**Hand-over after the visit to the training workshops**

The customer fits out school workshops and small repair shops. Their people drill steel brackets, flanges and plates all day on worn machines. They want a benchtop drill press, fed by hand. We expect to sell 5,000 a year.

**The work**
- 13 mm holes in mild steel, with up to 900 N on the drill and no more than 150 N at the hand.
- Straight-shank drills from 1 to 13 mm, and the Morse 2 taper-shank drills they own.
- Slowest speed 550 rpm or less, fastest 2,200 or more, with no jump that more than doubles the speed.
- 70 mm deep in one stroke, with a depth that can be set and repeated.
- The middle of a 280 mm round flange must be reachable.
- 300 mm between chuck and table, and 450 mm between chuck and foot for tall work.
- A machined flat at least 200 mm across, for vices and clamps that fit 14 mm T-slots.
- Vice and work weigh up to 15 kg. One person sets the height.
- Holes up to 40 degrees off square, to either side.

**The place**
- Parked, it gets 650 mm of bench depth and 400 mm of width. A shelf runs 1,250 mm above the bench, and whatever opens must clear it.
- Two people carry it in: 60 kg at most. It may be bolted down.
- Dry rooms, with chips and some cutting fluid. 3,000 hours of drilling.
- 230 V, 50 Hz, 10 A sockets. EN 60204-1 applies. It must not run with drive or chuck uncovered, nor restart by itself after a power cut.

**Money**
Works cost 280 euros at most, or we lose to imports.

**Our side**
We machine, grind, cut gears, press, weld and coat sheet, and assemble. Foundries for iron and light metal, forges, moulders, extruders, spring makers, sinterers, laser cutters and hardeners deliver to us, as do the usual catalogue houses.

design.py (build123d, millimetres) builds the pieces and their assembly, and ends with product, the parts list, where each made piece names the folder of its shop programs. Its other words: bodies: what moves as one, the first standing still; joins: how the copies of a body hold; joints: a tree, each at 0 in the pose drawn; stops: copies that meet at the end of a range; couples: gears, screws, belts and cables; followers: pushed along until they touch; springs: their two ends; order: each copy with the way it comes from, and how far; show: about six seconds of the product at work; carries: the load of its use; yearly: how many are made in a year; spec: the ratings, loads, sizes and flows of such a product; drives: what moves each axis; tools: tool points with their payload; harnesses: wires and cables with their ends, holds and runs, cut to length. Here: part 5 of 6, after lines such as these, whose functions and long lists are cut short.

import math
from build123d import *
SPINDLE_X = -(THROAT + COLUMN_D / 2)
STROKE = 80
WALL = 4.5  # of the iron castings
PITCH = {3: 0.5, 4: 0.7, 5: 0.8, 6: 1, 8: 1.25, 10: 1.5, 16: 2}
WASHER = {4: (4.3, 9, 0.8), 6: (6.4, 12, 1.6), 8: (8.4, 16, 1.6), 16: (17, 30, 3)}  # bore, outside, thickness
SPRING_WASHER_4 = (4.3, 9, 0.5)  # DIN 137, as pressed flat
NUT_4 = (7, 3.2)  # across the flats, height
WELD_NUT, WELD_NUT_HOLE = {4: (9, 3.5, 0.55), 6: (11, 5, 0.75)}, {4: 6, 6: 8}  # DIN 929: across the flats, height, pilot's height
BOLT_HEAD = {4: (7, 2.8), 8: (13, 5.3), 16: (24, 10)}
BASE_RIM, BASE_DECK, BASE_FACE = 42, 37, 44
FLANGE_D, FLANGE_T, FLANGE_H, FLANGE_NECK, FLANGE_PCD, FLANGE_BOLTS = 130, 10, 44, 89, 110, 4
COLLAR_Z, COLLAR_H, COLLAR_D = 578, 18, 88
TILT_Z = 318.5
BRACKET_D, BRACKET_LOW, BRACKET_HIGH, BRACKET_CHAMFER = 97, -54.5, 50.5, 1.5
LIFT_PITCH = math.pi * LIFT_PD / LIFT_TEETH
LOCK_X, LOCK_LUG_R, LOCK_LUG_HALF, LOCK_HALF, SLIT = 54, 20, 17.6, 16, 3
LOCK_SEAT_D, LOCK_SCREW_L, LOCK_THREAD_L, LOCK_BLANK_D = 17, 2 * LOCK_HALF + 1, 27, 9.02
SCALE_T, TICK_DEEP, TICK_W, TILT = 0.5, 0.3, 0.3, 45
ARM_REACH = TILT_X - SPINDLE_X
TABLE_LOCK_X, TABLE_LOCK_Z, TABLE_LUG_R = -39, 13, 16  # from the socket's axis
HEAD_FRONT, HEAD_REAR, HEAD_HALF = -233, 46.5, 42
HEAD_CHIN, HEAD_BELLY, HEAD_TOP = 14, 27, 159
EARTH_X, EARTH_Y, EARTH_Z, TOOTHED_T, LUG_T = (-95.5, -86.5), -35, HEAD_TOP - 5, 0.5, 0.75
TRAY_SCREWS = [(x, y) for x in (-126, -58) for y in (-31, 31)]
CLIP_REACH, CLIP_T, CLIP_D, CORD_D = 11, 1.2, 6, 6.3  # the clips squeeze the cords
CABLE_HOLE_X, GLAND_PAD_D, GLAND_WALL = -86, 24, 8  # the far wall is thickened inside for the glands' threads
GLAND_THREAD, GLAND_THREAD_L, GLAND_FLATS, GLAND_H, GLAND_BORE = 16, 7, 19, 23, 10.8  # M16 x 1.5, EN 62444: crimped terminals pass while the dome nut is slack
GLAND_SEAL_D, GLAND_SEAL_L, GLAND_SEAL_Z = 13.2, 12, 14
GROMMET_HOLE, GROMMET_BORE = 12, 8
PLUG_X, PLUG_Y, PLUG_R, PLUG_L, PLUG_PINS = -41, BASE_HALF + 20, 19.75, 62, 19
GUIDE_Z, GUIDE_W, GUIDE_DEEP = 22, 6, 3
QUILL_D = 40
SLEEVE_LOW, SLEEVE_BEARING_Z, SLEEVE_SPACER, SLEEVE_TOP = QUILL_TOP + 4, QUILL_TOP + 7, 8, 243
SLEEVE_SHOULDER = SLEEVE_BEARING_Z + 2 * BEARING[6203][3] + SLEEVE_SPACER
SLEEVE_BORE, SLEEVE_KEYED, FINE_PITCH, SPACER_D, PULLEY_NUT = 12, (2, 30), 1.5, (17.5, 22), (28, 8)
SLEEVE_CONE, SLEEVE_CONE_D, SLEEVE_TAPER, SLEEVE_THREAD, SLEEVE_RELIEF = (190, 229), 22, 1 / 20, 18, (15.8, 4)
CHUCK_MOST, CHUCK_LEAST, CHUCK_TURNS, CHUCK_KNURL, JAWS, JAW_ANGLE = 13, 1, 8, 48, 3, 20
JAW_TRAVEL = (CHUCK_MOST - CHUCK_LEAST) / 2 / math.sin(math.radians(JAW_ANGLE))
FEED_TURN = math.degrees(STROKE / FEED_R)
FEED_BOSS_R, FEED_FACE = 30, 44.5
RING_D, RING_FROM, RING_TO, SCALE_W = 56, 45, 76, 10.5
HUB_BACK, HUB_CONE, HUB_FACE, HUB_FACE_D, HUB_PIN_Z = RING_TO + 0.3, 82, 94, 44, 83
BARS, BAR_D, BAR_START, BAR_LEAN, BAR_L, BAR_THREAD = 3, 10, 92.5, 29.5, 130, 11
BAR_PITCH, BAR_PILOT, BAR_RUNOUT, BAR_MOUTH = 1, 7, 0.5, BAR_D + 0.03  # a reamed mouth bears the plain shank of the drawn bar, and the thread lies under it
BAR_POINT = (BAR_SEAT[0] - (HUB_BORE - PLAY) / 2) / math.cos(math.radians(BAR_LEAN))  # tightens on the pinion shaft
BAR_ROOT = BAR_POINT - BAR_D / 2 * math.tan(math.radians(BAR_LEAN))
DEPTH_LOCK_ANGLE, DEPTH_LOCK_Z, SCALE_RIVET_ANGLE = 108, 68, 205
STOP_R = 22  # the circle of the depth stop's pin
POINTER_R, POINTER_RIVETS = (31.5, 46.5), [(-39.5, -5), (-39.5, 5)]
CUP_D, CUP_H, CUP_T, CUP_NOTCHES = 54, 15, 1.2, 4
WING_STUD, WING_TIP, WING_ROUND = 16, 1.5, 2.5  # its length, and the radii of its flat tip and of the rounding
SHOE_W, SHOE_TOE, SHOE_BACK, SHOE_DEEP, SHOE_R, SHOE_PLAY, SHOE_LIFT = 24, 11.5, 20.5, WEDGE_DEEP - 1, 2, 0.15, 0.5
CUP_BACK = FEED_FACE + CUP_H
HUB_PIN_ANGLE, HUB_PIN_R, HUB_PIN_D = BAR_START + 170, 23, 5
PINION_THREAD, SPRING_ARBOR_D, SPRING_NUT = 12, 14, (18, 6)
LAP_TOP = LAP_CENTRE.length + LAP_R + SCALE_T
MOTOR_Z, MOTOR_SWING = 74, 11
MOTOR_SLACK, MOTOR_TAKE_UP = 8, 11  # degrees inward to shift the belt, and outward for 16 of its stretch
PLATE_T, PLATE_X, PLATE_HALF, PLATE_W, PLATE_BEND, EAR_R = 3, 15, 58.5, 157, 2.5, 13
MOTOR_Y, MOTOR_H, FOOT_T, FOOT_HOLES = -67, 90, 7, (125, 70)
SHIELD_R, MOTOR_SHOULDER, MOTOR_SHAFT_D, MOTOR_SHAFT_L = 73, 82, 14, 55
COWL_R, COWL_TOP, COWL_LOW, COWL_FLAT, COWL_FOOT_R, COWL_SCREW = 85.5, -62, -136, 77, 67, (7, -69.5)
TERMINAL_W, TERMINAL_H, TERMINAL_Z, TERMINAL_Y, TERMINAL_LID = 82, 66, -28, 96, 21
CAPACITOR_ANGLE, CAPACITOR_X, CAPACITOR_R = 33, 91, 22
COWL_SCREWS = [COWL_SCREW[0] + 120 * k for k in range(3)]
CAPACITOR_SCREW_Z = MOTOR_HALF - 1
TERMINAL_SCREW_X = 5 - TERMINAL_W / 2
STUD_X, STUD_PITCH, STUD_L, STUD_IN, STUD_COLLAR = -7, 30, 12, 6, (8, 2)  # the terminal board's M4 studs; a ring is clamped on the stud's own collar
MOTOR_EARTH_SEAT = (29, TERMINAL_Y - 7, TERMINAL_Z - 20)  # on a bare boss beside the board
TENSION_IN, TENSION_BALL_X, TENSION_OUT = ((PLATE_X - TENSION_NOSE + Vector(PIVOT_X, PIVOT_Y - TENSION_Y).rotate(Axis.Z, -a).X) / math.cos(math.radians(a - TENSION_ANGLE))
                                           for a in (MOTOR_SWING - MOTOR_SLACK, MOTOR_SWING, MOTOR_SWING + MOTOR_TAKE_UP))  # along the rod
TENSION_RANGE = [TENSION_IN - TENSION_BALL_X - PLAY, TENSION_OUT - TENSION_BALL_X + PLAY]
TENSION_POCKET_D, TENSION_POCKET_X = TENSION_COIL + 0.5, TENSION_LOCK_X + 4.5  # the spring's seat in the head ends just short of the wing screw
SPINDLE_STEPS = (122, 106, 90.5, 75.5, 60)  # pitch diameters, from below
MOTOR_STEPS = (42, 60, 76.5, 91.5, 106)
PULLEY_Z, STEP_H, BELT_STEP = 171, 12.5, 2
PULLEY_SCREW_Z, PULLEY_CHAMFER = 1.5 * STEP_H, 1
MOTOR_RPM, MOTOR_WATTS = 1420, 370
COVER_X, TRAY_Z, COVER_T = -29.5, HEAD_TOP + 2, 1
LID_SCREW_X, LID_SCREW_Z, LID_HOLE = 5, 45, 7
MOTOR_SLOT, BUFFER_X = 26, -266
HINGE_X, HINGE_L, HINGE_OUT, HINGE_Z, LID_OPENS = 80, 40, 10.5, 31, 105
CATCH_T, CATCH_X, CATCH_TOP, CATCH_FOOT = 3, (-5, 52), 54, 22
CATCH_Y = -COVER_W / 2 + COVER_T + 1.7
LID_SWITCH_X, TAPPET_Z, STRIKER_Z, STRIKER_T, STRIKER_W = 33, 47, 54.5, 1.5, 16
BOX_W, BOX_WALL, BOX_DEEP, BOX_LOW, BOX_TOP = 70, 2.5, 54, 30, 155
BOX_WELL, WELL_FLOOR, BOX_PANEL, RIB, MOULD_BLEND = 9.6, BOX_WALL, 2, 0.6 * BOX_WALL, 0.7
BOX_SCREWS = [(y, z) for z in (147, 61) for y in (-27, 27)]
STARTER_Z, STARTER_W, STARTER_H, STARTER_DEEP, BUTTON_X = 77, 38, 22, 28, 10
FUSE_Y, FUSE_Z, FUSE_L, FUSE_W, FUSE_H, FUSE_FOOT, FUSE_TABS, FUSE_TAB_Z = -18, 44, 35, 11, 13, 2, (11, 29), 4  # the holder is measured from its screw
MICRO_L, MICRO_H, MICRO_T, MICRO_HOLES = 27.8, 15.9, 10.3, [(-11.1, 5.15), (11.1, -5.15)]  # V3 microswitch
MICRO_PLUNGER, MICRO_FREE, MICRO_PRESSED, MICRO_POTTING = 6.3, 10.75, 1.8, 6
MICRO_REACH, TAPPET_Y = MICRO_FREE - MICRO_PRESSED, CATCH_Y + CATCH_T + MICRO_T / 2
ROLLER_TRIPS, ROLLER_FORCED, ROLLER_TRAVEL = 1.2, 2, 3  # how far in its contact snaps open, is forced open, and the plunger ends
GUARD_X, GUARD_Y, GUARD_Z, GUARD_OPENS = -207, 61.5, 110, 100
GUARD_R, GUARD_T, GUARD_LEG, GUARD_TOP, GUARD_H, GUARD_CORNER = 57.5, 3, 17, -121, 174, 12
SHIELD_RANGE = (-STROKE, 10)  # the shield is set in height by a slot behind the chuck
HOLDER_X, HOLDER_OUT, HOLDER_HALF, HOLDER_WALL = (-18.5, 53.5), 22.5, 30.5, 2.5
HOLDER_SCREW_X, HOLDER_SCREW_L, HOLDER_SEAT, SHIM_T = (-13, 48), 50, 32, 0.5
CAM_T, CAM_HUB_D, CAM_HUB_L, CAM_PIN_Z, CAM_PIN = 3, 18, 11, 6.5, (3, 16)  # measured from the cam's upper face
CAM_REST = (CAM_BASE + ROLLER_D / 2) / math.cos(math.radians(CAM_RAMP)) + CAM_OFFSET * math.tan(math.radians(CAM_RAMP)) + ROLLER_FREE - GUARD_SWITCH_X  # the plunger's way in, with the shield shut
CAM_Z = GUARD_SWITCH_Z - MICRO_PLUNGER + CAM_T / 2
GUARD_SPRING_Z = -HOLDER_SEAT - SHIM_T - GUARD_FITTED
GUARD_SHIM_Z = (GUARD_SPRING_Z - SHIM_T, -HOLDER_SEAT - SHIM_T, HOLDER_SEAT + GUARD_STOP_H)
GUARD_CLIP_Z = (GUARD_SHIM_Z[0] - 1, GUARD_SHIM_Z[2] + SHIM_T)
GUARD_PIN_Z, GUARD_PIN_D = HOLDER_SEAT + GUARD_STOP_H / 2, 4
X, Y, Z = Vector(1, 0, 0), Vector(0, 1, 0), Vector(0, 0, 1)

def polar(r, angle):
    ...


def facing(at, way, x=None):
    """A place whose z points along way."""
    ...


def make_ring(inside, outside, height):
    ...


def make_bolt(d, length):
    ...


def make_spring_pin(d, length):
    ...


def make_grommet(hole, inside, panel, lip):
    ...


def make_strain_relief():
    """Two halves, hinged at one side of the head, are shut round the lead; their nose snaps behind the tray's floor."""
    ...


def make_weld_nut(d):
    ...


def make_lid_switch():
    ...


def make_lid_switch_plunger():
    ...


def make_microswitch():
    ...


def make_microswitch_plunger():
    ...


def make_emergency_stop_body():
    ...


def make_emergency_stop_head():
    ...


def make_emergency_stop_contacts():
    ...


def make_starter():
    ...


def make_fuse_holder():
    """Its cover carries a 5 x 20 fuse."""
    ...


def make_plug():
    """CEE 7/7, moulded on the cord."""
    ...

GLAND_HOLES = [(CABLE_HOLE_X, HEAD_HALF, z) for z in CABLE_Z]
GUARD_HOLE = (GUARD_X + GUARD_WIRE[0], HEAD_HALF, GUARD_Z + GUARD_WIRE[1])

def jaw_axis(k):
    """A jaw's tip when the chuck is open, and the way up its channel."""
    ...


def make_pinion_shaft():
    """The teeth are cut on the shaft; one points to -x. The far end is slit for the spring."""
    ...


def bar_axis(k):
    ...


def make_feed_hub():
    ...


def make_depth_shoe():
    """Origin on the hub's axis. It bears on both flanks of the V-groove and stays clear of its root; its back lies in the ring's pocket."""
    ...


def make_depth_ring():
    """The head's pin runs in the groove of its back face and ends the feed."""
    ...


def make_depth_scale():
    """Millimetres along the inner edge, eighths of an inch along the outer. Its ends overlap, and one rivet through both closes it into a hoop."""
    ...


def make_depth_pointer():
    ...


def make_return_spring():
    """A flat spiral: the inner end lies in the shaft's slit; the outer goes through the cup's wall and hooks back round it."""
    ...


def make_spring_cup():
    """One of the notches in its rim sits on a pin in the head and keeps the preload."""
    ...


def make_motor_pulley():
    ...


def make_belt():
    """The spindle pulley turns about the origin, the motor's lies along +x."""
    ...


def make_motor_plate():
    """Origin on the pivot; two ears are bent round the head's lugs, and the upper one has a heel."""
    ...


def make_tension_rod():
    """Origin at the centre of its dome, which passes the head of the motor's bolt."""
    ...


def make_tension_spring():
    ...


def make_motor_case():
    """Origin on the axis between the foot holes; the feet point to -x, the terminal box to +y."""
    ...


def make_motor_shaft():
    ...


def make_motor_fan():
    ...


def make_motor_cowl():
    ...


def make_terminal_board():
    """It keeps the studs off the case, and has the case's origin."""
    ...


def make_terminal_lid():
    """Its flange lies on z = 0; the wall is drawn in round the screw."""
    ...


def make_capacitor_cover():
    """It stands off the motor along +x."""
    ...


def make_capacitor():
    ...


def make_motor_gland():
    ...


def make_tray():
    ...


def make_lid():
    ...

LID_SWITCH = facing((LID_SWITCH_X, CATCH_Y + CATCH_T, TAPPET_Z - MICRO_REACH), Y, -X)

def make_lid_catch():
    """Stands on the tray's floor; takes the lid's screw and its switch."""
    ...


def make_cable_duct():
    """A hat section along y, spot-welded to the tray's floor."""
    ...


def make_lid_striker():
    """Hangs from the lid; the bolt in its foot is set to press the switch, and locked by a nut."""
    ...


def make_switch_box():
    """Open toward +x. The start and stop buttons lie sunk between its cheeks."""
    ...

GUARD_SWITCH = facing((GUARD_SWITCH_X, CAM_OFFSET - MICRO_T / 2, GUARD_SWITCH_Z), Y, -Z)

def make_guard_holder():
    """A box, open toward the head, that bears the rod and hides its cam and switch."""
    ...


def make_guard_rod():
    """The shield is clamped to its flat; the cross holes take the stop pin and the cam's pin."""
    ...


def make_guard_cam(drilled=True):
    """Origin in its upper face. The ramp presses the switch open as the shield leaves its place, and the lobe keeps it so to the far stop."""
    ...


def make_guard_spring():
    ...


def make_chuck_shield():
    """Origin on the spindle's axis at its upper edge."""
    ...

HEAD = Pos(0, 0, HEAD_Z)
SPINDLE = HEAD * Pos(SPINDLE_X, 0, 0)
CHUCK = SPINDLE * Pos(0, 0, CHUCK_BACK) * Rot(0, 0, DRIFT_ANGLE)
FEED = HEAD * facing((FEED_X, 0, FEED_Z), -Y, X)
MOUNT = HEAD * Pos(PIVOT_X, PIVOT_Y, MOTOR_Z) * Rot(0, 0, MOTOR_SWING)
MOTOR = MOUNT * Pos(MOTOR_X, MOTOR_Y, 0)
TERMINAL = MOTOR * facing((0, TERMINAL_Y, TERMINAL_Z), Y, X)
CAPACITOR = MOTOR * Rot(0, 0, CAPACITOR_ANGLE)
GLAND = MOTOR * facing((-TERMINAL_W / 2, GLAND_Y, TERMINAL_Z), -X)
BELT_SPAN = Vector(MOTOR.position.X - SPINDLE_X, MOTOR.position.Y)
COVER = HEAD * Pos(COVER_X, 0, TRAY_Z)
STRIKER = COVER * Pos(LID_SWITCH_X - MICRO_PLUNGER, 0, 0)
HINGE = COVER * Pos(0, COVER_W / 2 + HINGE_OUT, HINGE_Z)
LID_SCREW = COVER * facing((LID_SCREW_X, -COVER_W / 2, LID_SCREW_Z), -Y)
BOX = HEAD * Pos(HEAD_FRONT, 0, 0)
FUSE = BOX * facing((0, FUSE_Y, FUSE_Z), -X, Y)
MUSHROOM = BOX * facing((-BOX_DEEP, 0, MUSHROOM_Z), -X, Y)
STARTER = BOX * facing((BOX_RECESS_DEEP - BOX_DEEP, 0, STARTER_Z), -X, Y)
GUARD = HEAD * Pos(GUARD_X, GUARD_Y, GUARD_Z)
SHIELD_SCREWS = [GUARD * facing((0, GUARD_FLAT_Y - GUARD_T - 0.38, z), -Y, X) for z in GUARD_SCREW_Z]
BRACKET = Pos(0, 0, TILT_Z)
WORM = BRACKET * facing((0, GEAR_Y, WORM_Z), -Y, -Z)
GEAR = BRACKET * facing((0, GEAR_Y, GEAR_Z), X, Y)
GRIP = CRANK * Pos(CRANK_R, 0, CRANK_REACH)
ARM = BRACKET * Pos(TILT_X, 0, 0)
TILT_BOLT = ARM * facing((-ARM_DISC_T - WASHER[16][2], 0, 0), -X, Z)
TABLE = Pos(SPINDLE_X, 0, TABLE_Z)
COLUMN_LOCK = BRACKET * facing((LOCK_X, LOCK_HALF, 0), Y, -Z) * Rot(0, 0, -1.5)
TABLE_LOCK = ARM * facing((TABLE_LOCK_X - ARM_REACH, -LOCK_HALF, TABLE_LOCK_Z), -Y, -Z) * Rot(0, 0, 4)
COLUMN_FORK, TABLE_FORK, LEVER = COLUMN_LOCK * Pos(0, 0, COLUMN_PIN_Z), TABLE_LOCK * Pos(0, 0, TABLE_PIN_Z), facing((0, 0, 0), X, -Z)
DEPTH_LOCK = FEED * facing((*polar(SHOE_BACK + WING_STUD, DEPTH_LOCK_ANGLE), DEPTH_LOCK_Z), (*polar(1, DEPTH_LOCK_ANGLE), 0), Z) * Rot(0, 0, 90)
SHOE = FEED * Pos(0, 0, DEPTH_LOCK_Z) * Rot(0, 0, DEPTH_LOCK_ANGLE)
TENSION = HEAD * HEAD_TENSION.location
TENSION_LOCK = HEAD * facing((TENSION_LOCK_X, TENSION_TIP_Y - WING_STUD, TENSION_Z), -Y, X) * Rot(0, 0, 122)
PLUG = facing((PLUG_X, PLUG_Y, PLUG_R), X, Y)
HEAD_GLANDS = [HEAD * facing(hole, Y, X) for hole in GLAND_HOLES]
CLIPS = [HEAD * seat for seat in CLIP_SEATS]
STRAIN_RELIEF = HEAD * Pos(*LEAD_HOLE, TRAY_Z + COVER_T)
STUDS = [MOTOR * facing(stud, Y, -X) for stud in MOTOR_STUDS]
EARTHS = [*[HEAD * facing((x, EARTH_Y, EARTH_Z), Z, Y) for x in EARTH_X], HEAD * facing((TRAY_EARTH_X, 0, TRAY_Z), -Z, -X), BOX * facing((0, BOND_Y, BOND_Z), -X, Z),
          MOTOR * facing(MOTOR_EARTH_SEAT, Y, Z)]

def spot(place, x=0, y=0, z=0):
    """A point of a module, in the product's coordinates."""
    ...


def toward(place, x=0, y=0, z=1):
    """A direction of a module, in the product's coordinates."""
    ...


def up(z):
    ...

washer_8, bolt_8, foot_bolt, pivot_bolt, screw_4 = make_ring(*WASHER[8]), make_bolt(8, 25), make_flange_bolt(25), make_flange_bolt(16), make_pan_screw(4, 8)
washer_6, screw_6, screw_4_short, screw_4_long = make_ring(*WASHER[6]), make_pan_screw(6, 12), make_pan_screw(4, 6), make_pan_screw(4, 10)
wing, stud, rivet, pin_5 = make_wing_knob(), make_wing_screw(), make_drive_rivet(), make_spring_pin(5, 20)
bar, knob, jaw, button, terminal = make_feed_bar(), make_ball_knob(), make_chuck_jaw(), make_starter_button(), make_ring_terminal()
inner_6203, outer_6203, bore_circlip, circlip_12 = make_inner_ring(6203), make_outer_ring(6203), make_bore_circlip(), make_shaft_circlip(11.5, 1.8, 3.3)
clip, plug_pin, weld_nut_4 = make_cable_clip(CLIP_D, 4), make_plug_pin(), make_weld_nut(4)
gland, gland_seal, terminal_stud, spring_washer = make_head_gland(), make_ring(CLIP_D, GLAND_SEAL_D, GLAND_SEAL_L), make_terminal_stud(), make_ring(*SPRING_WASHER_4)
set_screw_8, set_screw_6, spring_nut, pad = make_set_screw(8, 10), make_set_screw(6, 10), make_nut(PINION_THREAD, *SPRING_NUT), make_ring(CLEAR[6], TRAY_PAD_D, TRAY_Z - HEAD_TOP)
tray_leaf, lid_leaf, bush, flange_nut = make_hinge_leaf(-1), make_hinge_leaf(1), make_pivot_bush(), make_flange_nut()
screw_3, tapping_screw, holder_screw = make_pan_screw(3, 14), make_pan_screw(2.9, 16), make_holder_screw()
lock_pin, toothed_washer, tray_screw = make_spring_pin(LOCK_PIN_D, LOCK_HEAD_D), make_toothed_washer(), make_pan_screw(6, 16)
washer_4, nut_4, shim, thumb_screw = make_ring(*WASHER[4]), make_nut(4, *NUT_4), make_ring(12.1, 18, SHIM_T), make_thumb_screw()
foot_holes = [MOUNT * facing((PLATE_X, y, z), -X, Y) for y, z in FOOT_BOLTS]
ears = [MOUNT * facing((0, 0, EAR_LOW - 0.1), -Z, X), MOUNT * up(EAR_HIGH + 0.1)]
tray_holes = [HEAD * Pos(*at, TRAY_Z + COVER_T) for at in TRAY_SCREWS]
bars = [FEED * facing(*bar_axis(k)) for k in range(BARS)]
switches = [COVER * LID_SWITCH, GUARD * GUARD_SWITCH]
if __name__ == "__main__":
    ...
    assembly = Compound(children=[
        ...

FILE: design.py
        SPINDLE * facing((0, 0, PULLEY_Z + (BELT_STEP + 0.5) * STEP_H), Z, BELT_SPAN) * make_belt(),  # Belt-1
        FEED * make_pinion_shaft(),  # Pinion shaft-1
        FEED * make_feed_hub(),  # Feed hub-1
        FEED * facing((*polar(HUB_PIN_R, HUB_PIN_ANGLE), HUB_PIN_Z), (*polar(1, HUB_PIN_ANGLE), 0)) * pin_5,  # Hub pin-1
        *[place * bar for place in bars],  # Feed bar
        *[place * up(BAR_L) * knob for place in bars],  # Ball knob
        FEED * make_depth_ring(),  # Depth ring-1
        SHOE * make_depth_shoe(),  # Depth shoe-1
        FEED * make_depth_scale(),  # Depth scale-1
        FEED * Pos(-STOP_R, 0, FEED_FACE + 6) * pin_5,  # Stop pin-1
        FEED * up(FEED_FACE) * make_depth_pointer(),  # Depth pointer-1
        *[FEED * Pos(u, v, FEED_FACE + SCALE_T) * rivet for u, v in POINTER_RIVETS],  # Drive rivet
        FEED * facing((*polar(LAP_TOP, SCALE_RIVET_ANGLE), RING_FROM + SCALE_W / 2), (*polar(1, SCALE_RIVET_ANGLE), 0)) * rivet,  # Drive rivet-3
        *[place * wing for place in (DEPTH_LOCK, TENSION_LOCK)],  # Wing knob
        *[place * stud for place in (DEPTH_LOCK, TENSION_LOCK)],  # Wing screw
        FEED * make_return_spring(),  # Return spring-1
        FEED * make_spring_cup(),  # Spring cup-1
        FEED * facing(((CUP_D - CUP_T) / 2, 0, -FEED_FACE - 3), -Z, Y) * make_spring_pin(3, 10),  # Cup pin-1
        *[FEED * facing((0, 0, -CUP_BACK - 0.1 - SPRING_NUT[1] * k), -Z, X) * spring_nut for k in range(2)],  # Spring nut
        MOUNT * make_motor_plate(),  # Motor plate-1
        *[ear * up(-PLATE_T - 0.2) * bush for ear in ears],  # Pivot bush
        *[ear * pivot_bolt for ear in ears],  # Pivot bolt
        *[hole * foot_bolt for hole in foot_holes],  # Foot bolt
        *[hole * facing((0, 0, -PLATE_T - FOOT_T), -Z, X) * flange_nut for hole in foot_holes],  # Foot nut
        MOTOR * make_motor_case(),  # Motor case-1
        MOTOR * make_motor_shaft(),  # Motor shaft-1
        MOTOR * make_motor_fan(),  # Motor fan-1
        MOTOR * make_motor_cowl(),  # Motor cowl-1
        MOTOR * make_terminal_board(),  # Terminal board-1
        *[place * terminal_stud for place in STUDS],  # Terminal stud
        TERMINAL * make_terminal_lid(),  # Terminal lid-1
        TERMINAL * Pos(TERMINAL_SCREW_X, 0, 1.5) * screw_4_short,  # Terminal lid screw-1
        CAPACITOR * make_capacitor(),  # Capacitor-1
        CAPACITOR * make_capacitor_cover(),  # Capacitor cover-1
        *[MOTOR * facing((*polar(COWL_R, angle), COWL_SCREW[1]), (*polar(1, angle), 0)) * screw_4 for angle in COWL_SCREWS],  # Motor screw
        *[CAPACITOR * facing((SHIELD_R + 1, 0, z), X) * screw_4 for z in (-CAPACITOR_SCREW_Z, CAPACITOR_SCREW_Z)],  # Motor screw
        GLAND * make_motor_gland(),  # Motor gland-1

        MOTOR * up(PULLEY_Z - MOTOR_Z) * make_motor_pulley(),  # Motor pulley-1
        MOTOR * facing((16, 0, PULLEY_Z - MOTOR_Z + PULLEY_SCREW_Z), X) * set_screw_6,  # Pulley screw-1
        TENSION * facing((TENSION_BALL_X, 0, 0), X) * make_tension_rod(),  # Tension rod-1
        TENSION * facing((TENSION_POCKET_X, 0, 0), X) * make_tension_spring(),  # Tension spring-1
        COVER * make_tray(),  # Tray-1
        *[HEAD * Pos(x, y, HEAD_TOP) * pad for x, y in TRAY_SCREWS],  # Tray pad
        COVER * Pos(LID_SWITCH_X, 0, COVER_T) * make_cable_duct(),  # Cable duct-1
        *[hole * washer_6 for hole in tray_holes],  # Tray washer
        *[hole * up(WASHER[6][2]) * tray_screw for hole in tray_holes],  # Tray screw
        STRAIN_RELIEF * make_strain_relief(),  # Strain relief-1
        HEAD * Pos(BUFFER_X, 0, TRAY_Z + COVER_T) * make_grommet(12, 0, COVER_T, 2),  # Tray buffer-1
        COVER * make_lid_catch(),  # Lid catch-1
        COVER * facing((LID_SCREW_X, CATCH_Y + CATCH_T, LID_SCREW_Z), Y) * make_weld_nut(6),  # Lid nut-1
        COVER * make_lid(),  # Lid-1
        STRIKER * make_lid_striker(),  # Lid striker-1
        STRIKER * facing((0, TAPPET_Y, TAPPET_Z + BOLT_HEAD[4][1]), -Z, X) * make_bolt(4, 12),  # Striker bolt-1
        STRIKER * Pos(0, TAPPET_Y, STRIKER_Z - NUT_4[1]) * nut_4,  # Striker nut-1
        STRIKER * Pos(0, TAPPET_Y, STRIKER_Z + STRIKER_T) * weld_nut_4,  # Striker weld nut-1
        *[HINGE * Pos(x, 0, 0) * tray_leaf for x in (-HINGE_X, HINGE_X)],  # Hinge tray leaf
        *[HINGE * Pos(x, 0, 0) * lid_leaf for x in (-HINGE_X, HINGE_X)],  # Hinge lid leaf
        LID_SCREW * screw_6,  # Lid screw-1
        switches[0] * make_lid_switch(),  # Lid switch-1
        switches[0] * Pos(0, -MICRO_PRESSED, 0) * make_lid_switch_plunger(),  # Lid switch plunger-1
        switches[1] * make_microswitch(),  # Microswitch-1
        switches[1] * Pos(0, -CAM_REST, 0) * make_microswitch_plunger(),  # Microswitch plunger-1
        *[switches[0] * Pos(x, y, MICRO_T) * screw_3 for x, y in MICRO_HOLES],  # Lid switch screw
        *[switches[1] * facing((x, y, 0), -Z) * tapping_screw for x, y in MICRO_HOLES],  # Guard switch screw
        BOX * make_switch_box(),  # Switch box-1
        *[BOX * facing((-WELL_FLOOR, y, z), -X) * screw_4_long for y, z in BOX_SCREWS],  # Box screw
        MUSHROOM * make_emergency_stop_body(),  # Emergency stop body-1
        MUSHROOM * make_emergency_stop_head(),  # Emergency stop head-1
        MUSHROOM * up(-BOX_WALL - 6) * make_ring(22, 29, 6),  # Emergency stop nut-1
        MUSHROOM * make_emergency_stop_contacts(),  # Emergency stop contacts-1
        STARTER * make_starter(),  # Starter switch-1
        STARTER * Pos(BUTTON_X, 0, 0) * button,  # Start button-1
        STARTER * Pos(-BUTTON_X, 0, 0) * button,  # Stop button-1
        FUSE * make_fuse_holder(),  # Fuse holder-1
        FUSE * up(FUSE_FOOT) * screw_4,  # Fuse holder screw-1
        *[place * toothed_washer for place in EARTHS],  # Earth washer
        *[place * up(TOOTHED_T) * terminal for place in EARTHS],  # Earth terminal
        *[place * up(TOOTHED_T + LUG_T) * screw_4 for place in EARTHS],  # Earth screw
        EARTHS[2] * facing((0, 0, -COVER_T), -Z) * weld_nut_4,  # Earth nut-1
        *[place * terminal for place in STUDS],  # Motor terminal
        *[place * up(LUG_T) * spring_washer for place in STUDS],  # Terminal washer
        *[place * up(LUG_T + SPRING_WASHER_4[2]) * nut_4 for place in STUDS],  # Terminal nut
        *[place * gland for place in HEAD_GLANDS],  # Head gland
        *[place * up(GLAND_SEAL_Z - GLAND_SEAL_L / 2) * gland_seal for place in HEAD_GLANDS],  # Gland seal
        HEAD * facing(GUARD_HOLE, Y) * make_grommet(GROMMET_HOLE, GROMMET_BORE, WALL, 0.8),  # Head grommet-1
        *[place * clip for place in CLIPS],  # Cable clip
        *[place * Pos(CLIP_REACH, 0, 2 * CLIP_T) * washer_4 for place in CLIPS],  # Clip washer
        *[place * Pos(CLIP_REACH, 0, 2 * CLIP_T + WASHER[4][2]) * screw_4 for place in CLIPS],  # Clip screw
        PLUG * make_plug(),  # Mains plug-1
        *[PLUG * Pos(x, 0, 0) * plug_pin for x in (-PLUG_PINS / 2, PLUG_PINS / 2)],  # Plug pin
        GUARD * make_guard_holder(),  # Guard holder-1
        *[GUARD * facing((x, HOLDER_OUT, 0), Y) * holder_screw for x in HOLDER_SCREW_X],  # Holder screw
        GUARD * make_guard_rod(),  # Guard rod-1
        GUARD * facing((14, 0, GUARD_PIN_Z), X, -Y) * make_spring_pin(4, 20),  # Guard pin-1
        GUARD * up(CAM_Z) * make_guard_cam(),  # Guard cam-1
        GUARD * facing((0, -CAM_PIN[1] / 2, CAM_Z - CAM_PIN_Z), -Y, Z) * make_spring_pin(*CAM_PIN),  # Cam pin-1
        *[GUARD * up(z) * shim for z in GUARD_SHIM_Z],  # Guard shim
        GUARD * up(GUARD_SPRING_Z) * make_guard_spring(),  # Guard spring-1
        *[GUARD * up(z) * circlip_12 for z in GUARD_CLIP_Z],  # Guard circlip
        SPINDLE * up(GUARD_Z + GUARD_TOP) * make_chuck_shield(),  # Chuck shield-1
        *[place * thumb_screw for place in SHIELD_SCREWS],  # Shield screw
    ])


# ======== The product

BLACK, GREY = "#1d1d1f paint", "#8b8a88 paint"
MOTOR_UNIT = f"capacitor motor 230 V {MOTOR_WATTS} W {MOTOR_RPM} rpm 3.8 A, foot mounted, fan cooled, with thermal protector"
CHUCK_UNIT = "keyless drill chuck 1-13 mm, B16, self-tightening by its lead screw"
STOP_UNIT = "emergency stop 22 mm, turn to release, 1 NC, 10 A 250 V"
STARTER_UNIT = "no-volt-release switch, 2 poles, 230 V 8 A, shrouded screw terminals, snap-in"
MICRO_UNIT = (f"sealed snap-action microswitch V3, IP67, roller plunger, 1 NC, opens at {ROLLER_TRIPS} mm, forced open at {ROLLER_FORCED} mm, travel {ROLLER_TRAVEL} mm, "
              "10 A 250 V, potted-in wires 2 x 0.75 mm2")
SEALED_UNIT = "sealed snap-action microswitch V3, IP67, plunger, 1 NO, 10 A 250 V, potted-in wires 2 x 0.75 mm2"
PLUG_UNIT = "earthed mains plug CEE 7/7, 250 V 10 A, moulded on a cord H05VV-F 3 x 1 mm2"
GLAND_UNIT = "nylon cable gland M16 x 1.5 for cords of 5 to 10 mm, without locknut"
WING_UNIT, GRIP_UNIT, HINGE_UNIT = "plastic wing screw M8x16, rounded end", "revolving handle 22 x 50, M8", "cranked stop hinge 40, steel, to weld on"


def made(name, material, finish, **more):
    return {name: {"folder": name.lower().replace(" ", "_"), "material": material, "finish": finish, **more}}


def bought(name, what, material=None, finish=None, grams=None, **more):
    known = {key: value for key, value in (("material", material), ("finish", finish), ("grams", grams)) if value}
    return {name: {"bought": what, **known, **more}}


def thread(male, d, start, way, length, pitch=None, **more):
    start = Vector(start)
    ends = [[round(v, 3) for v in p] for p in (start, start + Vector(way).normalized() * length)]
    return {"male": male, "d": d, "pitch": pitch or PITCH[d], "from": ends[0], "to": ends[1], **more}


def copies(name, count, first=1):
    return [f"{name}-{k}" for k in range(first, first + count)]


def one(*names):
    return [f"{name}-1" for name in names]


MOTOR_THREADS = [
    *[thread(False, 4, (*polar(COWL_R - 1, angle), COWL_SCREW[1]), (*polar(-1, angle), 0), 9) for angle in COWL_SCREWS],
    *[thread(False, 4, (*polar(SHIELD_R, CAPACITOR_ANGLE), z), (*polar(-1, CAPACITOR_ANGLE), 0), 8) for z in (-CAPACITOR_SCREW_Z, CAPACITOR_SCREW_Z)],
    thread(False, 4, (TERMINAL_SCREW_X, TERMINAL_Y, TERMINAL_Z), -Y, 6),
    thread(False, 4, MOTOR_EARTH_SEAT, -Y, 9)]

PIECES = {
    # base and column
    **made("Base", "cast iron", BLACK),
    **made("Column flange", "cast iron", BLACK),
    **made("Column", "mild steel S235", "steel"),
    **made("Rack", "steel C45", "zinc steel"),
    **made("Rack collar", "cast iron", BLACK),
    **bought("Flange washer", "ISO7089 M8"),
    **bought("Flange bolt", "ISO4017 M8x25"),
    **bought("Collar screw", "ISO7045 M5x12"),
    # table and lift
    **made("Table bracket", "cast iron", BLACK, threads=[thread(False, 10, (LOCK_X, -SLIT / 2, 0), -Y, LOCK_HALF - SLIT / 2)]),
    **made("Worm", "steel C45", "steel"),
    **made("Lift gear", "steel C45", "steel"),
    **made("Gear pin", "free-cutting steel 11SMnPb30", "blackened steel"),
    **made("Crank", "cast iron", BLACK),
    **made("Column lock screw", "cold-heading steel C10C", "blackened steel", threads=[thread(True, 10, (0, 0, -LOCK_SCREW_L), Z, LOCK_THREAD_L)]),
    **made("Table lock screw", "cold-heading steel C10C", "blackened steel", threads=[thread(True, 10, (0, 0, -LOCK_SCREW_L), Z, LOCK_THREAD_L)]),
    **made("Column lock lever", "steel C45", "blackened steel"),
    **made("Table lock lever", "steel C45", "blackened steel"),
    **made("Tilt scale", "aluminium 5052-H32", "aluminium"),
    **made("Tilt pointer", "aluminium 5052-H32", "aluminium"),
    **made("Table arm", "cast iron", BLACK, threads=[thread(False, 10, (TABLE_LOCK_X - ARM_REACH, SLIT / 2, TABLE_LOCK_Z), Y, LOCK_HALF - SLIT / 2)]),
    **made("Table", "cast iron", BLACK),
    **bought("Lock pin", "slotted spring pin ISO 8752 4 x 16, heavy duty, 11.24 kN", "spring steel", "blackened steel", 0.9),
    **bought("Crank screw", "ISO4026 M6x10"),
    **bought("Grip spindle", GRIP_UNIT, "steel", "zinc steel", 26, threads=[thread(True, 8, (0, 0, 0), -Z, 11)]),
    **bought("Crank grip", GRIP_UNIT, "PA6", "black plastic", 17),
    **bought("Tilt washer", "ISO7089 M16"),
    **bought("Tilt bolt", "ISO4017 M16x35"),
    # head, quill and spindle
    **made("Head", "cast iron", GREY, threads=[thread(False, 8, (SPINDLE_X, HEAD_HALF, GUIDE_Z), -Y, HEAD_HALF - QUILL_D / 2),
                                               *[thread(False, GLAND_THREAD, hole, -Y, GLAND_WALL, FINE_PITCH) for hole in GLAND_HOLES]]),
    **made("Quill", "steel C45", "steel"),
    **made("Quill washer", "rubber", "black rubber"),
    **made("Spindle", "steel C45", "steel"),
    **made("Arbor", "steel C45", "steel"),
    **bought("Head screw", "ISO4026 M8x10", finish="blackened steel"),
    **bought("Lower bearing outer", "BEARING 6204"),
    **bought("Lower bearing inner", "BEARING 6204"),
    **bought("Upper bearing outer", "BEARING 6201"),
    **bought("Upper bearing inner", "BEARING 6201"),
    **bought("Preload washer", "wave spring washer for bearing 6201, 31.6 x 26.4 x 0.4, free height 1.5, 50 N at 0.6", "spring steel", "steel", 0.744, flexible=True),
    **bought("Spindle circlip", "shaft circlip DIN 471 12 x 1, groove 11.5 x 1.1", "spring steel", "blackened steel", 0.5, flexible=True),
    **bought("Chuck body", CHUCK_UNIT, "steel", "blackened steel", 190),
    **bought("Chuck sleeve", CHUCK_UNIT, "steel", "blackened steel", 560),
    **bought("Chuck hood", CHUCK_UNIT, "steel", "steel", 150),
    **bought("Chuck jaw", CHUCK_UNIT, "steel", "steel", 7),
    **bought("Guide screw", "dog-point set screw ISO 4028 M8x35", "steel", "blackened steel", 10, threads=[thread(True, 8, (0, 0, 0), -Z, 31)]),
    **bought("Guide nut", "ISO4032 M8"),
    # belt drive
    **made("Drive sleeve", "steel C45", "steel", threads=[thread(True, SLEEVE_THREAD, (0, 0, SLEEVE_TOP - SLEEVE_LOW), -Z, 10, FINE_PITCH, left=True)]),
    **made("Bearing spacer", "free-cutting steel 11SMnPb30", "steel"),
    **made("Spindle pulley", "aluminium A356", "aluminium"),
    **made("Pulley nut", "free-cutting steel 11SMnPb30", "blackened steel", threads=[thread(False, SLEEVE_THREAD, (0, 0, 0), Z, PULLEY_NUT[1], FINE_PITCH, left=True)]),
    **made("Motor pulley", "aluminium A356", "aluminium"),
    **bought("Sleeve bearing outer", "BEARING 6203"),
    **bought("Sleeve bearing inner", "BEARING 6203"),
    **bought("Sleeve circlip", "shaft circlip DIN 471 17 x 1, groove 16.2 x 1.1", "spring steel", "blackened steel", 0.8, flexible=True),
    **bought("Bore circlip", "bore circlip DIN 472 40 x 1.75, groove 42.5 x 1.85", "spring steel", "blackened steel", 5, flexible=True),
    **bought("Belt", "cogged V-belt ZX 10 x 6, Li 950", "rubber", "black rubber", 55, flexible=True),
    **bought("Pulley screw", "ISO4026 M6x10"),
    # feed
    **made("Pinion shaft", "steel C45", "steel"),
    **made("Feed hub", "free-cutting steel 11SMnPb30", "chrome", threads=[thread(False, BAR_D, at - way * BAR_PILOT, -way, BAR_POINT - BAR_PILOT, BAR_PITCH) for at, way in map(bar_axis, range(BARS))]),
    **made("Feed bar", "steel C45", "chrome", threads=[thread(True, BAR_D, (0, 0, -BAR_ROOT), Z, BAR_ROOT - BAR_PILOT + BAR_RUNOUT, BAR_PITCH), thread(True, 8, (0, 0, BAR_L), Z, BAR_THREAD)]),
    **made("Depth ring", "free-cutting steel 11SMnPb30", "chrome"),
    **made("Depth shoe", "sintered steel", "steel"),
    **made("Depth scale", "aluminium 5052-H32", "black paint", flexible=True),
    **made("Depth pointer", "aluminium 5052-H32", "aluminium"),
    **made("Spring cup", "steel DC01", "chrome"),
    **bought("Return spring", "flat spiral spring 12 x 1, hooked, 0.85 to 2.05 N m", "spring steel", "blackened steel", 93, flexible=True),
    **bought("Hub pin", "slotted spring pin ISO 8752 5 x 20, heavy duty, 17.54 kN", "spring steel", "blackened steel", 1.8),
    **bought("Stop pin", "slotted spring pin ISO 8752 5 x 20, heavy duty, 17.54 kN", "spring steel", "blackened steel", 1.8),
    **bought("Cup pin", "slotted spring pin ISO 8752 3 x 10, heavy duty, 6.32 kN", "spring steel", "blackened steel", 0.3),
    **bought("Ball knob", "ribbed ball knob 32 with neck, M8", "bakelite", "black plastic", 26, threads=[thread(False, 8, (0, 0, 0), Z, BAR_THREAD + 4)]),
    **bought("Drive rivet", "grooved pin 2 x 4, round head, steel, ISO 8746", "steel", "zinc steel", 0.15),
    **bought("Wing knob", WING_UNIT, "PA6", "black plastic", 5),
    **bought("Wing screw", WING_UNIT, "steel", "zinc steel", 9, threads=[thread(True, 8, (0, 0, 0), -Z, WING_STUD)]),
    **bought("Spring nut", "ISO4035 M12x1.5"),
    # motor and its mount
    **made("Motor plate", "steel DC01", BLACK),
    **made("Pivot bush", "free-cutting steel 11SMnPb30", "zinc steel"),
    **made("Tension rod", "cold-heading steel C10C", "blackened steel"),
    **made("Tension spring", "spring steel", "blackened steel"),
    **bought("Motor case", MOTOR_UNIT, "aluminium", "black paint", 6000, threads=MOTOR_THREADS),
    **bought("Motor shaft", MOTOR_UNIT, "steel", "steel", 360),
    **bought("Motor fan", MOTOR_UNIT, "PP", "black plastic", 60),
    **bought("Motor cowl", MOTOR_UNIT, "steel", "black paint", 380),
    **bought("Terminal board", MOTOR_UNIT, "bakelite", "black plastic", 7),
    **bought("Terminal stud", MOTOR_UNIT, "brass", "brass", 2.5, threads=[thread(True, 4, (0, 0, 0), Z, STUD_L)]),
    **bought("Terminal lid", MOTOR_UNIT, "PA6", "black plastic", 25),
    **bought("Capacitor", MOTOR_UNIT, "PP", "white plastic", 90),
    **bought("Capacitor cover", MOTOR_UNIT, "steel", "black paint", 120),
    **bought("Motor gland", MOTOR_UNIT, "PA6", "black plastic", 4),
    **bought("Terminal lid screw", "ISO7045 M4x6"),
    **bought("Motor screw", "ISO7045 M4x8", finish="blackened steel"),
    **bought("Pivot bolt", "hex flange bolt M8 x 16, class 8.8, zinc plated, DIN 6921", "steel", "zinc steel", 15.9, threads=[thread(True, 8, (0, 0, -16), Z, 13.5)]),
    **bought("Foot bolt", "hex flange bolt M8 x 25, class 8.8, zinc plated, DIN 6921", "steel", "zinc steel", 18.7, threads=[thread(True, 8, (0, 0, -25), Z, 22.5)]),
    **bought("Foot nut", "serrated flange nut M8, class 8, zinc plated, DIN 6923", "steel", "zinc steel", 7.9, threads=[thread(False, 8, (0, 0, 0), Z, 8)]),
    # belt cover
    **made("Tray", "steel DC01", BLACK),
    **made("Lid", "steel DC01", BLACK),
    **made("Lid catch", "steel DC01", BLACK),
    **made("Cable duct", "steel DC01", BLACK),
    **made("Lid striker", "steel DC01", BLACK),
    **bought("Tray pad", "steel washer 6.6 x 22 x 2, extra large, ISO 7094", "steel", "blackened steel", 5.4),
    **bought("Tray washer", "ISO7089 M6"),
    **bought("Tray screw", "ISO7045 M6x16"),
    **bought("Strain relief", "strain relief bushing, hole 10 x 9, round cord 5", "PA6", "black plastic", 0.95),
    **bought("Tray buffer", "closed rubber grommet for a 12 mm hole, 1 mm panel", "rubber", "black rubber", 1.1, flexible=True),
    **bought("Hinge tray leaf", HINGE_UNIT, "steel", BLACK, 17),
    **bought("Hinge lid leaf", HINGE_UNIT, "steel", BLACK, 13),
    **bought("Striker bolt", "ISO4017 M4x12"),
    **bought("Striker nut", "ISO4032 M4"),
    **bought("Striker weld nut", "hexagon weld nut M4, DIN 929", "steel", BLACK, 1.4, threads=[thread(False, 4, (0, 0, 0), Z, WELD_NUT[4][1])]),
    **bought("Lid screw", "ISO7045 M6x12"),
    **bought("Lid nut", "hexagon weld nut M6, DIN 929", "steel", BLACK, 2.9, threads=[thread(False, 6, (0, 0, 0), Z, WELD_NUT[6][1])]),
    # electrics
    **made("Switch box", "ABS V0", "#262628 plastic"),
    **bought("Box screw", "ISO7045 M4x10"),
    **bought("Microswitch", MICRO_UNIT, "PBT-GF30", "black plastic", 10),
    **bought("Microswitch plunger", MICRO_UNIT, "PBT-GF30", "red plastic", 0.5),
    **bought("Lid switch", SEALED_UNIT, "PBT-GF30", "black plastic", 10),
    **bought("Lid switch plunger", SEALED_UNIT, "PBT-GF30", "red plastic", 0.1),
    **bought("Lid switch screw", "ISO7045 M3x14"),
    **bought("Guard switch screw", "TAPPING 2.9x16"),
    **bought("Emergency stop body", STOP_UNIT, "PA6", "black plastic", 10),
    **bought("Emergency stop head", STOP_UNIT, "PA6", "#e5332a plastic", 14),
    **bought("Emergency stop nut", STOP_UNIT, "PA6", "black plastic", 2),
    **bought("Emergency stop contacts", STOP_UNIT, "PA6", "black plastic", 20),
    **bought("Starter switch", STARTER_UNIT, "PA6", "black plastic", 55),
    **bought("Start button", STARTER_UNIT, "PA6", "green plastic", 2),
    **bought("Stop button", STARTER_UNIT, "PA6", "red plastic", 2),
    **bought("Fuse holder", "covered fuse holder 5 x 20, tabs 4.8, with ceramic fuse T 6.3 A 250 V", "PA6", "black plastic", 7),
    **bought("Fuse holder screw", "ISO7045 M4x8"),
    **bought("Earth terminal", "crimp ring terminal M4, bare, 0.5 to 1.5 mm2", "copper", "zinc steel", 0.6),
    **bought("Earth washer", "toothed lock washer M4, DIN 6797 A, 4.3 x 8 x 0.5", "spring steel", "zinc steel", 0.1),
    **bought("Earth screw", "ISO7045 M4x8"),
    **bought("Earth nut", "hexagon weld nut M4, DIN 929", "steel", "steel", 1.4, threads=[thread(False, 4, (0, 0, 0), Z, WELD_NUT[4][1])]),  # it and the seat under it are masked from the powder
    **bought("Motor terminal", "crimp ring terminal M4, bare, 0.5 to 1.5 mm2", "copper", "zinc steel", 0.6),
    **bought("Terminal washer", "DIN137 M4"),
    **bought("Terminal nut", "ISO4032 M4"),
    **bought("Head gland", GLAND_UNIT, "PA6", "black plastic", 5.4, threads=[thread(True, GLAND_THREAD, (0, 0, 0), -Z, GLAND_THREAD_L, FINE_PITCH)]),
    **bought("Gland seal", GLAND_UNIT, "rubber", "black rubber", 1),  # as the dome nut squeezes it on the cord; slack, it opens to 10
    **bought("Head grommet", "rubber grommet for a 12 mm hole, 12 x 8, 4.5 mm wall", "rubber", "black rubber", 1.1, flexible=True),
    **bought("Cable clip", "nylon P-clip 6 mm, 10 wide, M4, black", "PA6", "black plastic", 0.65, flexible=True),
    **bought("Clip washer", "ISO7089 M4"),
    **bought("Clip screw", "ISO7045 M4x8"),
    **bought("Mains plug", PLUG_UNIT, "PVC", "black plastic", 40),
    **bought("Plug pin", PLUG_UNIT, "brass", "chrome", 3),
    # chuck guard
    **made("Guard holder", "PA6-GF30 V0", "black plastic"),
    **made("Guard rod", "free-cutting steel 11SMnPb30", "zinc steel"),
    **made("Guard spring", "spring steel", "blackened steel"),
    **made("Chuck shield", "PC", "clear"),
    **made("Guard cam", "acetal (POM)", "white plastic"),
    **bought("Holder screw", f"ISO4762 M4x{HOLDER_SCREW_L}"),
    **bought("Cam pin", "slotted spring pin ISO 8752 3 x 16, heavy duty, 6.32 kN", "spring steel", "blackened steel", 0.5),
    **bought("Guard pin", "slotted spring pin ISO 8752 4 x 20, heavy duty, 11.24 kN", "spring steel", "blackened steel", 1.2),
    **bought("Guard shim", "steel shim washer 12 x 18 x 0.5", "steel", "steel", 0.55),
    **bought("Guard circlip", "shaft circlip DIN 471 12 x 1, groove 11.5 x 1.1", "spring steel", "blackened steel", 0.5, flexible=True),
    **bought("Shield screw", "knurled thumb screw M4 x 10, with collar, head 16 x 9.5", "stainless steel 303", "stainless steel", 8.5, threads=[thread(True, 4, (0, 0, 0), -Z, 10)]),
}

MOTOR_PARTS = one("Motor case", "Motor cowl", "Capacitor", "Capacitor cover", "Motor gland", "Terminal board") + copies("Terminal stud", len(STUDS))
EARTH_STACK, STUD_STACK = ("Earth washer", "Earth terminal", "Earth screw"), ("Motor terminal", "Terminal washer", "Terminal nut")
BODIES = {
    "frame": ["Base-1"],
    "rack": one("Rack"),
    "bracket": one("Table bracket", "Gear pin", "Tilt scale"),
    "column lock": one("Column lock screw", "Lock pin"),
    "column lever": one("Column lock lever"),
    "crank": one("Worm", "Crank", "Crank screw", "Grip spindle"),
    "grip": one("Crank grip"),
    "lift gear": one("Lift gear"),
    "tilt bolt": one("Tilt bolt"),
    "arm": one("Table arm", "Tilt pointer", "Tilt washer"),
    "table lock": ["Table lock screw-1", "Lock pin-2"],
    "table lever": one("Table lock lever"),
    "table": one("Table"),
    "feed": one("Pinion shaft", "Feed hub", "Hub pin") + copies("Feed bar", BARS) + copies("Ball knob", BARS) + copies("Spring nut", 2),
    "depth ring": one("Depth ring", "Depth scale") + ["Drive rivet-3"],
    "depth shoe": one("Depth shoe"),
    "depth lock": one("Wing knob", "Wing screw"),
    "quill": one("Quill", "Quill washer", "Lower bearing outer", "Preload washer", "Upper bearing outer"),
    "spindle": one("Spindle", "Lower bearing inner", "Upper bearing inner", "Spindle circlip", "Arbor", "Chuck body"),
    "chuck sleeve": one("Chuck sleeve", "Chuck hood"),
    **{f"jaw {k}": [f"Chuck jaw-{k}"] for k in range(1, JAWS + 1)},
    "spindle pulley": one("Drive sleeve", "Bearing spacer", "Sleeve circlip", "Spindle pulley", "Pulley nut") + copies("Sleeve bearing inner", 2),
    "motor": [*MOTOR_PARTS, *one("Motor plate", "Terminal lid", "Terminal lid screw"), *copies("Motor screw", 5), *copies("Foot bolt", 4), *copies("Foot nut", 4),
              *[f"{name}-5" for name in EARTH_STACK], *[copy for name in STUD_STACK for copy in copies(name, 2)]],
    "rotor": one("Motor shaft", "Motor fan", "Motor pulley", "Pulley screw"),
    "tension rod": one("Tension rod"),
    "tension lock": ["Wing knob-2", "Wing screw-2"],
    "lid": one("Lid", "Lid striker", "Striker weld nut", "Striker bolt", "Striker nut") + copies("Hinge lid leaf", 2),
    "lid screw": one("Lid screw"),
    "lid plunger": one("Lid switch plunger"),
    "guard": one("Guard rod", "Guard pin", "Guard cam", "Cam pin", "Guard shim") + copies("Guard circlip", 2),
    **{f"shield lock {k}": [f"Shield screw-{k}"] for k in (1, 2)},
    "shield": one("Chuck shield"),
    "guard plunger": one("Microswitch plunger"),
    "mushroom": one("Emergency stop head"),
    "start button": one("Start button"),
    "stop button": one("Stop button"),
}

JOINS = [
    ["Column-1", "Column flange-1", "press"],
    ["Gear pin-1", "Table bracket-1", "press"],
    ["Lock pin-1", "Column lock screw-1", "press"],
    ["Lock pin-2", "Table lock screw-1", "press"],
    ["Tilt scale-1", "Table bracket-1", "glue"],
    ["Tilt pointer-1", "Table arm-1", "glue"],
    ["Lower bearing outer-1", "Quill-1", "press"],
    *[[f"{end} bearing inner-1", "Spindle-1", "press"] for end in ("Lower", "Upper")],
    ["Arbor-1", "Spindle-1", "press"],  # a self-holding taper, which a drift frees
    ["Chuck body-1", "Arbor-1", "press"],  # a self-holding taper
    *[[ring, "Drive sleeve-1", "press"] for ring in copies("Sleeve bearing inner", 2)],
    ["Spindle pulley-1", "Drive sleeve-1", "press"],  # a taper that the left-hand nut draws tight
    ["Spindle circlip-1", "Spindle-1", "snap"],
    ["Sleeve circlip-1", "Drive sleeve-1", "snap"],
    *[[ring, "Guard rod-1", "snap"] for ring in copies("Guard circlip", 2)],
    *[[ring, "Head-1", "snap"] for ring in copies("Bore circlip", 2)],
    ["Hub pin-1", "Feed hub-1", "press"],
    ["Hub pin-1", "Pinion shaft-1", "press"],
    *[[pin, "Head-1", "press"] for pin in one("Stop pin", "Cup pin") + copies("Drive rivet", 2)],
    ["Drive rivet-3", "Depth ring-1", "press"],
    ["Guard pin-1", "Guard rod-1", "press"],
    ["Cam pin-1", "Guard rod-1", "press"],
    ["Cam pin-1", "Guard cam-1", "press"],
    *[[piece, "Tray-1", "weld"] for piece in one("Lid catch", "Cable duct", "Earth nut") + copies("Hinge tray leaf", 2)],
    *[[piece, "Lid-1", "weld"] for piece in one("Lid striker") + copies("Hinge lid leaf", 2)],
    ["Lid nut-1", "Lid catch-1", "weld"],
    ["Striker weld nut-1", "Lid striker-1", "weld"],
    ["Starter switch-1", "Switch box-1", "snap"],
    ["Strain relief-1", "Tray-1", "snap"],
]

def joint(name, kind, on, moves, place, axis=(0, 0, 1), **more):
    return {"name": name, "type": kind, "on": on, "moves": moves, "at": spot(place), "axis": toward(place, *axis), **more}


LIFT_RANGE = [BASE_FACE + FLANGE_H - TILT_Z - BRACKET_LOW, COLLAR_Z - TILT_Z - BRACKET_HIGH]
LIFT_RATE = LIFT_PITCH / 360  # mm for a degree of the crank
BELT_RATIO, BELT_EFFICIENCY = SPINDLE_STEPS[BELT_STEP] / MOTOR_STEPS[BELT_STEP], 0.95
MOTOR_TORQUE = MOTOR_WATTS / (MOTOR_RPM * math.pi / 30)
SPINDLE_TORQUE = MOTOR_TORQUE * BELT_RATIO * BELT_EFFICIENCY
THRUST, WORK_WEIGHT = 1000, 200  # newtons
CLOCKWISE = (0, 0, -1)

LID_SCREW_OUT, LOCK_SLACK, TILT_SLACK, WING_SLACK = 22 * 360, 60, 90, 180  # degrees

# The lock screws, the wing and thumb screws and the tilt bolt have no stop and can be taken right out; their ranges are the turn that slackens them
JOINTS = [
    joint("column lock", "screw", "bracket", "column lock", COLUMN_LOCK, pitch=PITCH[10], range=[0, LOCK_SLACK]),
    joint("swing", "hinge", "frame", "rack", BRACKET, after={"column lock": LOCK_SLACK}, holds_by=one("Table bracket", "Column")),
    # The crank works at any swing; only for the top of its travel must the table be swung clear of shield and chuck
    joint("crank", "hinge", "bracket", "crank", WORM, CLOCKWISE, range=[z / LIFT_RATE for z in LIFT_RANGE], after={"column lock": LOCK_SLACK, "swing": 90}),
    joint("grip", "hinge", "crank", "grip", GRIP),
    joint("lift gear", "hinge", "bracket", "lift gear", GEAR, CLOCKWISE),
    joint("lift", "slide", "rack", "bracket", BRACKET, range=LIFT_RANGE),
    joint("tilt bolt", "screw", "bracket", "tilt bolt", TILT_BOLT, pitch=PITCH[16], range=[0, TILT_SLACK]),
    joint("tilt", "hinge", "bracket", "arm", ARM, (1, 0, 0), after={"tilt bolt": TILT_SLACK}, holds_by=one("Tilt bolt", "Tilt washer")),  # no stop; the scale reads 45 each way
    joint("table lock", "screw", "arm", "table lock", TABLE_LOCK, pitch=PITCH[10], range=[0, LOCK_SLACK]),
    joint("column lever", "hinge", "column lock", "column lever", COLUMN_FORK, (0, -1, 0), range=[-3, 183], holds_by="hand"),
    joint("table lever", "hinge", "table lock", "table lever", TABLE_FORK, (0, -1, 0), range=[-10, 142], holds_by="hand"),
    joint("table turn", "hinge", "arm", "table", TABLE, after={"table lock": LOCK_SLACK}, holds_by=one("Table arm", "Table"), lifts_off=True),
    joint("feed", "hinge", "frame", "feed", FEED, range=[0, FEED_TURN]),
    joint("quill", "slide", "frame", "quill", SPINDLE, (0, 0, -1), range=[0, STROKE]),
    joint("depth lock", "screw", "depth ring", "depth lock", DEPTH_LOCK, pitch=PITCH[8], range=[0, WING_SLACK]),
    joint("depth shoe", "slide", "depth ring", "depth shoe", SHOE * Pos(SHOE_BACK, 0, 0), (1, 0, 0), range=[0, SHOE_LIFT], after={"depth lock": WING_SLACK}, holds_by=one("Wing screw", "Depth shoe")),
    # The V-groove is too blunt to lock itself: with the wing screw slack, the shoe lets go and the ring turns to any depth
    joint("depth ring", "hinge", "feed", "depth ring", FEED, range=[0, FEED_TURN], after={"depth lock": WING_SLACK, "depth shoe": SHOE_LIFT}, holds_by=one("Depth shoe", "Feed hub")),
    joint("spindle", "hinge", "quill", "spindle", SPINDLE, CLOCKWISE),
    joint("spindle pulley", "hinge", "frame", "spindle pulley", SPINDLE * up(SLEEVE_SHOULDER), CLOCKWISE),
    joint("rotor", "hinge", "motor", "rotor", MOTOR, CLOCKWISE),
    # The sleeve moves the jaws by a self-locking screw and a carrier inside the chuck
    joint("chuck", "hinge", "spindle", "chuck sleeve", CHUCK, range=[0, 360 * CHUCK_TURNS], holds_by=one("Chuck sleeve", "Chuck body")),
    *[joint(f"jaw {k + 1}", "slide", "chuck sleeve", f"jaw {k + 1}", CHUCK * facing(*jaw_axis(k)), (0, 0, -1), range=[0, JAW_TRAVEL]) for k in range(JAWS)],
    joint("tension lock", "screw", "frame", "tension lock", TENSION_LOCK, pitch=PITCH[8], range=[0, WING_SLACK]),
    # The belt holds the plate against the locked rod; as it stretches, motor and rod go on past 0, as far as the heel lets them
    joint("motor swing", "hinge", "frame", "motor", MOUNT, range=[-MOTOR_SLACK, MOTOR_TAKE_UP], after={"tension lock": WING_SLACK}, holds_by=["Wing screw-2", "Tension rod-1"]),
    joint("tension rod", "slide", "frame", "tension rod", TENSION * Pos(TENSION_POCKET_X, 0, 0), (1, 0, 0), range=TENSION_RANGE),
    joint("lid screw", "screw", "frame", "lid screw", LID_SCREW, pitch=PITCH[6], range=[0, LID_SCREW_OUT], comes_out=True),
    joint("lid", "hinge", "frame", "lid", HINGE, (-1, 0, 0), range=[0, LID_OPENS], after={"lid screw": LID_SCREW_OUT}, holds_by="hand"),  # open, it leans past centre on its stops
    joint("guard", "hinge", "frame", "guard", GUARD, CLOCKWISE, range=[0, GUARD_OPENS], holds_by=one("Guard spring", "Guard shim")),
    *[joint(f"shield lock {k}", "screw", "guard", f"shield lock {k}", place, pitch=PITCH[4], range=[0, WING_SLACK]) for k, place in enumerate(SHIELD_SCREWS, 1)],
    joint("shield", "slide", "guard", "shield", SHIELD_SCREWS[0], (0, 1, 0), range=list(SHIELD_RANGE), after={f"shield lock {k}": WING_SLACK for k in (1, 2)}, holds_by=one("Shield screw", "Chuck shield")),
    joint("lid plunger", "slide", "frame", "lid plunger", COVER * LID_SWITCH * Pos(MICRO_PLUNGER, MICRO_REACH, MICRO_T / 2), (0, 1, 0), range=[-0.4, MICRO_PRESSED]),
    joint("guard plunger", "slide", "frame", "guard plunger", GUARD * GUARD_SWITCH * Pos(MICRO_PLUNGER, MICRO_H / 2, MICRO_T / 2), (0, 1, 0), range=[CAM_REST - ROLLER_TRAVEL, CAM_REST]),
    joint("emergency stop", "slide", "frame", "mushroom", MUSHROOM, (0, 0, -1), range=[0, 5]),  # it latches, and a turn lets it out
    *[joint(name, "slide", "frame", name, STARTER * Pos(x, 0, 0), (0, 0, -1), range=[0, 3]) for name, x in (("start button", BUTTON_X), ("stop button", -BUTTON_X))],
]

STOPS = [{"joint": name, "at": at, "between": one(*pair)} for name, at, pair in (
    ("lift", LIFT_RANGE[0], ("Table bracket", "Column flange")),
    ("lift", LIFT_RANGE[1], ("Table bracket", "Rack collar")),
    ("quill", 0, ("Quill washer", "Head")),
    ("quill", STROKE, ("Quill", "Guide screw")),
    ("feed", FEED_TURN, ("Depth ring", "Stop pin")),
    ("motor swing", MOTOR_TAKE_UP, ("Motor plate", "Head")),
    ("tension rod", TENSION_RANGE[0], ("Tension rod", "Head")),
    ("lid", 0, ("Lid", "Tray")),
    ("lid", LID_OPENS, ("Hinge lid leaf", "Hinge tray leaf")),
    ("guard", 0, ("Guard pin", "Guard holder")),
    ("guard", GUARD_OPENS, ("Guard pin", "Guard holder")))]
